Subject: Disposable sterile reagent reservoir for multichannel pipettes

Hello,

Our customers fill microplates with 8- and 12-channel pipettes. They need a throwaway reagent reservoir: an open trough that holds 50 mL and lets every tip draw from the same liquid. Tips sit 9 mm apart, so a row of twelve spans 99 mm between centres. We expect to sell one million a year.

Reagents are expensive. With only 2 mL left, there should still be at least 2 mm of liquid under every tip. Users also pour leftovers back into a bottle or beaker, with either hand and from either end, in a narrow stream. Tipped to 60 degrees, it should keep no more than 0.5 mL. We want volume marks for filling and for judging what is left, true to 5%.

It stands on a flat bench and must not rock. People carry it full, pinching the long sides with up to 4 N, and it must neither crease nor spill when tilted by 3 degrees. They also push the row of tips against the bottom with about 1.5 N, sometimes harder.

Bench space is short: please stay within 160 x 95 mm and 30 mm high. Laboratories count their plastic waste, so an empty one should weigh 12 g at most.

We supply them nested in fives, in a sealed bag, and sterilise them by radiation at about 25 kGy. A nest of five should be no taller than 60 mm, and one should lift off with a pull of 5 N or less. The bag and the sterilising are ours to arrange.

The contents are water, buffers and culture media, and now and then dilute alcohol for a few minutes, at 4 to 40 °C. Each reservoir is used once.

Regards,
Product manager, liquid handling

# The design

**What the last 2 mL demands**

The hardest request is 2 mm of depth from 2 mL of liquid. The pool must be about 107 mm long to take twelve tips with some room at the ends. On a flat floor 27 mm wide, 2 mL would stand only 2000 / (107 x 27) = 0.7 mm deep. A flat floor 9 mm wide would give 2.1 mm, but between upright walls 50 mL would then stand 50,000 / (107 x 9) = 52 mm high.

I choose a V floor, 27 mm wide and 6 mm deep before rounding, with a keel along the middle where the tips come down. Its area is 2.25 times the depth squared, so 2 mL reaches 2.9 mm above the sharp V. A 3 mm radius in the keel takes up 0.3 mm, which leaves 2.6 mm under the tips.

The keel runs straight for about 103 mm between the end radii. The outer tips of a twelve-row sit 49.5 mm from the middle, so each has 2 mm to spare before the floor curves up.

**Room for 50 mL, and for an unsteady hand**

Above the V, steep walls widen the trough from 27 to 33 mm. Sloping shelves then open it to 45 mm, and the mouth is 47 x 112 mm before the rim is rounded. The lower part stays narrow to keep depth, while the top is wide enough to fill and to aim a pipette into.

The section below 18.3 mm is about 458 mm². Times a mean length of 109 mm, that is 50 mL.

A full trough runs over first at its lowest lip. The lips lie near the corners, 67 mm from the centre, so a 3 degree tilt raises the liquid there by 67 x tan 3° = 3.5 mm. I put the lips at 22.9 mm, which is 4.6 mm above the full level and allows just under 4 degrees.

**Pouring from any corner**

Pouring over a plain end wall would give a sheet of liquid nearly as wide as the mouth. A single spout would suit one hand and one end. So each corner gets a round-bottomed channel on the diagonal. It rises outward at 16 degrees to a lip 2 mm below the rim, so the liquid leaves there first.

The last pocket to drain is where floor, steep wall and end wall meet. It lies 16.4 mm below the lip and 15.1 mm short of it along the pour, so it comes level with the lip at atan(16.4 / 15.1) = 47 degrees. At 60 degrees only a drop held behind the shelf's edge and the wetting film remain.

**One skin that is trough and stand**

A trough with a V floor needs something to stand on. One option is an injection-moulded trough on feet. Its inner surface is about 95 cm², so a 1 mm wall weighs 10 g before any rim, feet, spouts or stacking stops. That leaves 2 g for all of them.

The other option is one thermoformed skin: up the trough wall, over a narrow rim, down a skirt and out into a flat flange. It starts as 0.8 mm sheet and thins to a mean of 0.4 mm. The mass is that of the sheet inside the trim line: 14.5 x 8.4 x 0.08 cm x 1.04 g/cm³ = 10 g. A million a year suits a roll-fed line, so I choose this.

The flange is 145 x 84 mm with 9 mm corners. Its half width of 42 mm lies well outside the rim's 30 mm, so a push down on the rim can't tip the reservoir.

The underside of the keel hangs 0.4 mm above the bench. If it touched first, the piece would rock. If it hung much higher, nothing would catch a hard push from the tips. I take 2 N for the row and estimate 0.1 mm of give. A much harder push lands the keel on the bench.

**Keeping a 0.4 mm wall from creasing**

A flat skirt this thin would buckle easily between finger and thumb. I set the long walls back 1.8 mm between full-height corner posts and raise four panels on each, nominally 17 mm wide at 22.5 mm pitch and 1.2 mm proud. Folding the wall over that depth raises its second moment from 0.4³/12 = 0.005 to about 0.06 mm⁴ per mm of length, roughly ten times.

The panels reach their full height about 6 mm below the rim and have wide corners, which ease the stress where the grooves end. The end walls are set back in the middle too. For a 5 N pinch I estimate that each long wall moves about 1 mm.

**Nesting without jamming**

The skirt leans 6 degrees, so one shell drops over the next. Left to itself, it would wedge on the flanks of the recesses at a pitch of 0.4 / (sin 6° x sin 60°) = 4.4 mm. It needs a stop above that.

Four equal hollow lugs give no dependable stop: each can slip over the one below and jam on it. Undercut lugs would hold, but the shell would have to be sprung off the tool. I use low lugs round the feet of the posts, each with a 3.2 mm tread on one wall and a 0.8 mm tread on the other. The wide tread is on the end wall at the back and on the long wall at the front.

When every second shell is turned end for end, its narrow treads lie over the wide ones below and its flange lands on them. The lugs are 6.5 mm high, which sets the pitch. Five shells stand 25 + 4 x 6.5 = 51 mm tall.

**Marks that drain**

Ribs 0.6 mm proud mark 2, 5, 25 and 50 mL on the front side of the trough. Each crest lies at the level of its volume. Both flanks fall at least 6 degrees toward the keel, so no liquid is held behind them. The lines carry no numerals, so the bag's label has to name them, which the buyer has yet to confirm.

**Sheet and forming**

The material is white high-impact polystyrene of a virgin medical grade. It forms readily, bears the radiation dose, and suits water, buffers and brief contact with dilute alcohol. General-purpose polystyrene is stiffer but would crack more readily at the trim and under a pinch. Ordinary polypropylene sags more when heated and needs stabilising against radiation.

The sheet is vacuum formed over a raised tool that touches only the underside. This asks for:

- draft everywhere: 3 degrees on the lugs, 5 or more on the other walls;
- no undercut;
- radii of at least 0.8 mm, one sheet thickness, on the tool's face;
- a flat flange, so that the shell can be sheared from the web.

The trough is half as deep as it is wide, so no plug is needed to help the sheet down.

**From web to nest**

Nothing is joined, and there are no bought components. Form and cool the shell, shear it from the web, and blow it clean with ionised air. Check for pinholes and rocking. Nest five, turning every second one, and pass them on for bagging and irradiation.

**Check against the brief**

- Twelve tips at 9 mm: met, 103 mm of straight keel for a 99 mm row.
- 2 mm under the tips at 2 mL: met on a level bench, 2.6 mm.
- 50 mL and 3 degrees of tilt: met, spills at just under 4 degrees. A full one must still be carried level.
- Pouring: met when tilted along a spout's diagonal, with about a drop left at 60 degrees. Tilted straight toward an end, it misses the 0.5 mL: a wedge of about 9 x 20 / 2 x 22 mm, or 2 mL, stays behind the end wall. The buyer must be asked whether a diagonal pour will do; if not, the end walls must lean far more, toward 30 degrees. Dripping is to be tested.
- Marks within 5%: to be tested. At 2 mL the surface gains 1.4 mL per mm, so 0.1 mL is only 0.07 mm of height. This mark is the weakest, and its rib alone displaces about 0.04 mL. The ribs on the tool must be corrected from weighed fills of the first shells, and the spread between shells measured.
- No rocking: to be tested. The keel clears the bench by 0.4 mm, but the flange must also come off the tool flat.
- Pinch and tip push: to be tested. The wall may thin to about 0.25 mm at the trough's ends and the skirt's foot.
- Size: met, 145 x 84 x 25 mm within 160 x 95 x 30 mm.
- Empty mass: met, 10 g of the 12 g allowed.
- Nest of five: met, 51 mm against 60 mm.
- Lift-off under 5 N: to be tested, since air must be drawn in between the shells.
- Radiation, liquids and 4 to 40 °C: met, as polystyrene bears hundreds of kGy and softens near 90 °C. Alcohol must stay dilute and brief.
- One million a year: not shown yet. In 2000 working hours it takes a shell every 7 s; the roll-fed line's cavities and cycle time must be worked out to suit.

Two weaknesses come with the stacking lugs. Shells nested the same way round miss the treads and can wedge, so any nest clearly lower than 51 mm, by 2 mm or so, must be held back. And the edge radii leave only a few tenths of a millimetre of tread bearing flat, so I expect a 50 N press on the nest to bring the treads to yield. The carton has to carry heavier loads.

design.py (build123d, millimetres) builds the pieces and their assembly, and ends with product, the parts list, where each made piece names the folder of its shop programs. Its other words: bodies: what moves as one, the first standing still; order: each copy with the way it comes from, and how far; yearly: how many are made in a year; spec: the ratings, loads, sizes and flows of such a product; fills: oil, gas, sand, potting or vacuum in a vessel, not drawn.

FILE: design.py
from functools import cache
from math import radians, sin, tan

from build123d import *


SHEET = 0.8
WALL = 0.4  # drawn even at the mean that the sheet gives; formed, it thins to 0.25 in places
FLANGE_L, FLANGE_W, FLANGE_R = 145, 84, 9
MARGIN, SLAB = 10, 15  # sheet that is trimmed off round the flange, and the form's base
HEIGHT, DRAFT = 25, 6
RIM_R, FOOT_R = 1.5, 1.2

# Skirt: sizes at the rim, over the corner posts
SKIRT_L, SKIRT_W, POST_R = 125, 60, 3.5
RECESS_DEPTH, SIDE_RECESS, END_RECESS, RECESS_R = 1.8, 96, 28, 3
FLANK = 60  # lean of the edges of recesses and panels, flat enough to nest
PANELS, PANEL_PITCH, PANEL_W, PANEL_DROP, PANEL_RISE = 4, 22.5, 17, 6, 1.2
PANEL_CORNER_R, PANEL_R = 6, 2  # wide corners ease the stress where a groove ends

# Stacking lugs: every second reservoir of a stack lies end for end, so that its flange lands flat on the wide treads below
LUG_REACH, LUG_H, LUG_DRAFT = 10, 6.5, 3
TREAD_WIDE, TREAD_NARROW = 3.2, 0.8
LUG_CORNER_R, LUG_END_R, LUG_R, LUG_ROOT_R = 5, 2, 1.2, 0.6

# Trough: long enough for twelve tips at the microplate's pitch of 9, which span 99
MOUTH_L, MOUTH_W = 112, 47
SHELF_ROOT, SHELF_EDGE = (22.5, 20), (16.5, 15)  # half width and height; the rated fill leaves the shelf's root dry
FLOOR_EDGE, KEEL = (13.5, 6.5), (0, 0.5)  # the keel hangs just clear of the bench, which stops a hard push
SECTION_R, END_R = 3, 2
VOLUME_ML = 50
MARKS_ML = (2, 5, 25, VOLUME_ML)  # graduations
MARK_L, MARK_W, MARK_RISE, MARK_FALL = 45, 3, 0.6, 6
MARK_R, MARK_ROOT_R = 1.2, 0.8

# Spouts: V channels that rise to a lip on each corner; rounded, it lies 2 under the rim and 4.6 over the rated fill
SPOUT_DROP, SPOUT_RISE, SPOUT_FLARE = 1.2, 16, 35
SPOUT_R, THROAT_R, LIP_R = 2.5, 2, 1.6


def pad(length, width, depth, lean):
    """A block with its face at z = 0, which widens downward."""
    with BuildPart() as block:
        Box(length, width, depth, align=(Align.CENTER, Align.CENTER, Align.MAX))
        draft(block.faces().filter_by(Plane.XY, reverse=True), Plane.XY, lean)
    return block.part


@cache
def trough():
    """The room inside the trough: V floor, steep wall, shelf and upper wall."""
    side = [FLOOR_EDGE, SHELF_EDGE, SHELF_ROOT, (MOUTH_W / 2, HEIGHT)]
    with BuildPart() as room:
        with BuildSketch(Plane.YZ) as profile:
            Polygon(KEEL, *side, *[(-y, z) for y, z in reversed(side)], align=None)
            fillet(profile.vertices().filter_by_position(Axis.Y, 0, HEIGHT - 1), SECTION_R)
        extrude(amount=MOUTH_L / 2, both=True)
        draft(room.faces().filter_by(Axis.X), Plane.XY.offset(HEIGHT), -DRAFT)
        ends = room.faces().sort_by(Axis.X)
        fillet((ends[0].edges() + ends[-1].edges()).filter_by_position(Axis.Z, 0, HEIGHT - 1), END_R)
    return room.part


@cache
def shore(ml):
    """Where the surface of so many millilitres meets the front wall."""
    low, high = 0, HEIGHT
    while high - low > 0.02:
        level = (low + high) / 2
        liquid = trough().split(Plane.XY.offset(level), Keep.BOTTOM)
        low, high = (level, high) if liquid.volume < 1000 * ml else (low, level)
    return Vector(0, liquid.bounding_box().min.Y, level)


def mark(ml):
    """A round-nosed rib with its crest at that level; both its flanks fall toward the keel, so it drains."""
    normal = -trough().faces().sort_by_distance(shore(ml))[0].normal_at(shore(ml))
    crest = shore(ml) + (0, MARK_RISE / normal.Y, 0)
    with BuildPart() as rib:
        with Locations(Pos(crest - MARK_R * normal) * Rot(X=-MARK_FALL) * Pos(Y=-MARK_W / 2)):
            add(pad(MARK_L, MARK_W, MARK_W, 2 * MARK_FALL))
        offset(amount=MARK_R)
    return rib.part


def spout():
    """A round-bottomed V channel that rises along the diagonal, through the origin."""
    apex = SPOUT_R - SPOUT_R / sin(radians(SPOUT_FLARE))
    half = HEIGHT / 2 * tan(radians(SPOUT_FLARE))
    with BuildPart() as channel:
        with BuildSketch(Plane(Rot(Z=45) * Rot(Y=-SPOUT_RISE) * Plane.YZ.location)) as profile:
            Polygon((0, apex), (half, apex + HEIGHT / 2), (-half, apex + HEIGHT / 2), align=None)
            fillet(profile.vertices().sort_by(Axis.Y)[0], SPOUT_R)
        extrude(amount=HEIGHT, both=True)
    return channel.part


def panel():
    """A raised rectangle with round edges."""
    with BuildPart() as rib:
        add(pad(PANEL_W, HEIGHT, RECESS_DEPTH, FLANK))
        fillet(rib.edges().group_by(Axis.Z)[1], PANEL_CORNER_R)
        fillet(rib.faces().sort_by(Axis.Z)[-1].edges(), PANEL_R)
    return rib.part


def lug(end_tread, side_tread):
    """A low step that wraps round the back right post."""
    post = Vector(SKIRT_L / 2, SKIRT_W / 2, LUG_H) + Vector(1, 1) * (HEIGHT - LUG_H) * tan(radians(DRAFT))
    with BuildPart() as step:
        with Locations(post + Vector(end_tread - LUG_REACH, side_tread - LUG_REACH) / 2):
            add(pad(LUG_REACH + end_tread, LUG_REACH + side_tread, LUG_H, LUG_DRAFT))
        *others, outer = step.edges().group_by(Axis.Z)[1].sort_by(Axis((0, 0, 0), (1, 1, 0)))
        fillet(outer, LUG_CORNER_R)
        fillet(others, LUG_END_R)
        fillet(step.faces().sort_by(Axis.Z)[-1].edges(), LUG_R)
    return step.part


def make_form():
    """The reservoir's top side as a solid on a slab: one corner is shaped, then mirrored."""
    side = Plane(Pos(0, SKIRT_W / 2, HEIGHT) * Rot(Z=180) * Rot(X=90 - DRAFT))
    end = Plane(Pos(SKIRT_L / 2, 0, HEIGHT) * Rot(Z=90) * Rot(X=90 - DRAFT))
    with BuildPart() as form:
        # Skirt, with its walls set back between the corner posts
        with Locations((0, 0, HEIGHT)):
            add(pad(SKIRT_L, SKIRT_W, HEIGHT, DRAFT))
        fillet(form.edges().group_by(Axis.Z)[1], POST_R)
        for wall, width in ((side, SIDE_RECESS), (end, END_RECESS)):
            with Locations(wall.offset(-RECESS_DEPTH)):
                add(pad(width, 3 * HEIGHT, RECESS_DEPTH, FLANK), rotation=(180, 0, 0), mode=Mode.SUBTRACT)
            fillet(form.edges(Select.LAST).filter_by_position(Axis.Z, 1, HEIGHT - 1), RECESS_R)
        # Flange
        with BuildSketch(Plane.XY.offset(WALL)):
            Rectangle(FLANGE_L + 2 * MARGIN, FLANGE_W + 2 * MARGIN)
        extrude(amount=-SLAB)
        # Rib panels stiffen the long walls against a pinch
        with Locations(side * Pos(0, -PANEL_DROP - HEIGHT / 2, PANEL_RISE - RECESS_DEPTH)):
            with GridLocations(PANEL_PITCH, 0, PANELS, 1):
                add(panel())
        fillet(form.edges(Select.NEW).filter_by_position(Axis.Z, 1, HEIGHT), PANEL_R)
        flange = form.faces().filter_by(Plane.XY).sort_by(Axis.Z)[1]
        fillet(flange.inner_wires().edges(), FOOT_R)
        # Trough, spout and rim
        add(trough(), mode=Mode.SUBTRACT)
        with Locations((SKIRT_L / 2, SKIRT_W / 2, HEIGHT - SPOUT_DROP)):
            add(spout(), mode=Mode.SUBTRACT)
        cut = form.edges(Select.NEW).filter_by_position(Axis.Z, 0, HEIGHT - 0.01)
        throat = cut.filter_by_position(Axis.X, 0, MOUTH_L / 2)
        fillet(throat, THROAT_R)
        fillet(cut - throat, LIP_R)
        fillet(form.faces().sort_by(Axis.Z)[-1].edges(), RIM_R)
        split(bisect_by=Plane.ZX)
        mirror(about=Plane.ZX)
        # Lugs: the wide tread lies on the end wall at the back, and on the long wall at the front
        add([lug(TREAD_WIDE, TREAD_NARROW), lug(TREAD_NARROW, TREAD_WIDE).mirror(Plane.ZX)])
        fillet(form.edges(Select.NEW), LUG_ROOT_R)
        split(bisect_by=Plane.YZ)
        mirror(about=Plane.YZ)
        # Graduations
        add([mark(ml) for ml in MARKS_ML])
        fillet(form.edges(Select.NEW), MARK_ROOT_R)
    return form.part


def make_reservoir():
    """One skin of even wall, open underneath."""
    with BuildPart() as reservoir:
        add(make_form())
        offset(amount=-WALL, openings=reservoir.faces().sort_by(Axis.Z)[0])
        # Trim line
        with BuildSketch(Plane.XY.offset(-WALL)):
            RectangleRounded(FLANGE_L, FLANGE_W, FLANGE_R)
        extrude(amount=2 * HEIGHT, mode=Mode.INTERSECT)
    return reservoir.part


if __name__ == "__main__":
    assembly = Compound(children=[
        Location() * make_reservoir(),  # Reservoir-1
    ])

EMPTY_G = 10
FULL_G = EMPTY_G + VOLUME_ML
EMPTY_N, FULL_N = round(EMPTY_G / 100, 1), round(FULL_G / 100, 1)
PINCH = [PANEL_PITCH / 2, RECESS_DEPTH - PANEL_RISE - (SKIRT_W + HEIGHT * tan(radians(DRAFT))) / 2, HEIGHT / 2]  # on a rib panel
DEPTH, GIVE = 24.2, 0.1  # from the rim to the rounded keel; how far a row of tips springs it, short of the bench
BOTTOM = [0, 0, HEIGHT - DEPTH]
BY_HAND = {"grip": "Reservoir-1", "at": PINCH, "from": 0, "source": "worked"}

product = {
    "name": "Reagent reservoir, 50 mL, sterile",  # bagging and irradiation follow outside the shop
    "yearly": 1000000,
    "pieces": {"Reservoir": {"folder": "reservoir", "material": "HIPS", "finish": "white plastic"}},  # a virgin medical grade
    "bodies": {"reservoir": ["Reservoir-1"]},
    "order": [{"put": ["Reservoir-1"]}],
    "fills": [{"in": "Reservoir-1", "of": "water", "litres": VOLUME_ML / 1000}],  # any watery reagent, filled by the user
    "spec": {
        "size": [FLANGE_L, FLANGE_W, HEIGHT],
        "grams": FULL_G,  # as filled
        "mates": [],
        "wetted": ["Reservoir-1"],
        "meets": ["water", "ethanol"],  # ethanol for one brief use only
        "range_c": [2, 50],
        "loads": [
            {"on": "Reservoir-1", "newtons": 5, "way": [0, 1, 0], "at": PINCH},  # one side of a pinch
            {"on": "Reservoir-1", "newtons": 2, "way": [0, 0, -1], "at": BOTTOM},  # tips that touch down
        ],
        "acts": [
            # The reservoir below lies end for end, and only its four wide treads touch
            {**BY_HAND, "act": "take off the stack", "mate": "nested reservoir", "to": 30, "by": ["suction"], "source": "estimated, as usual for nested trays",
             "curve": [[0, 0], [0.5, 1], [5, 0.3], [20, EMPTY_N], [30, EMPTY_N]]},
            {**BY_HAND, "act": "lift", "mate": "bench", "to": 50, "by": [],
             "curve": [[0, 0], [1, EMPTY_N], [50, EMPTY_N]]},
            # The hand grips the pipette, which is no piece; the reservoir only takes the push
            {**BY_HAND, "act": "dip tips to the keel", "mate": "tip 200", "hold": "Reservoir-1", "at": BOTTOM, "to": DEPTH + GIVE, "by": ["keel"],
             "curve": [[0, 0], [DEPTH, 0], [DEPTH + GIVE, 2]]},
            # Held level within 4 degrees, as any open trough at its full rating
            {**BY_HAND, "act": "carry filled", "mate": "bench", "to": 50, "by": ["weight of the liquid"],
             "curve": [[0, 0], [1, FULL_N], [50, FULL_N]]},
            {**BY_HAND, "act": "pour off over a spout", "mate": "beaker", "to": 70, "by": ["weight of the liquid"],
             "curve": [[0, FULL_N], [4, FULL_N], [10, 0.36], [20, 0.18], [30, 0.13], [45, 0.11], [60, EMPTY_N], [70, EMPTY_N]]},
        ],
    },
}
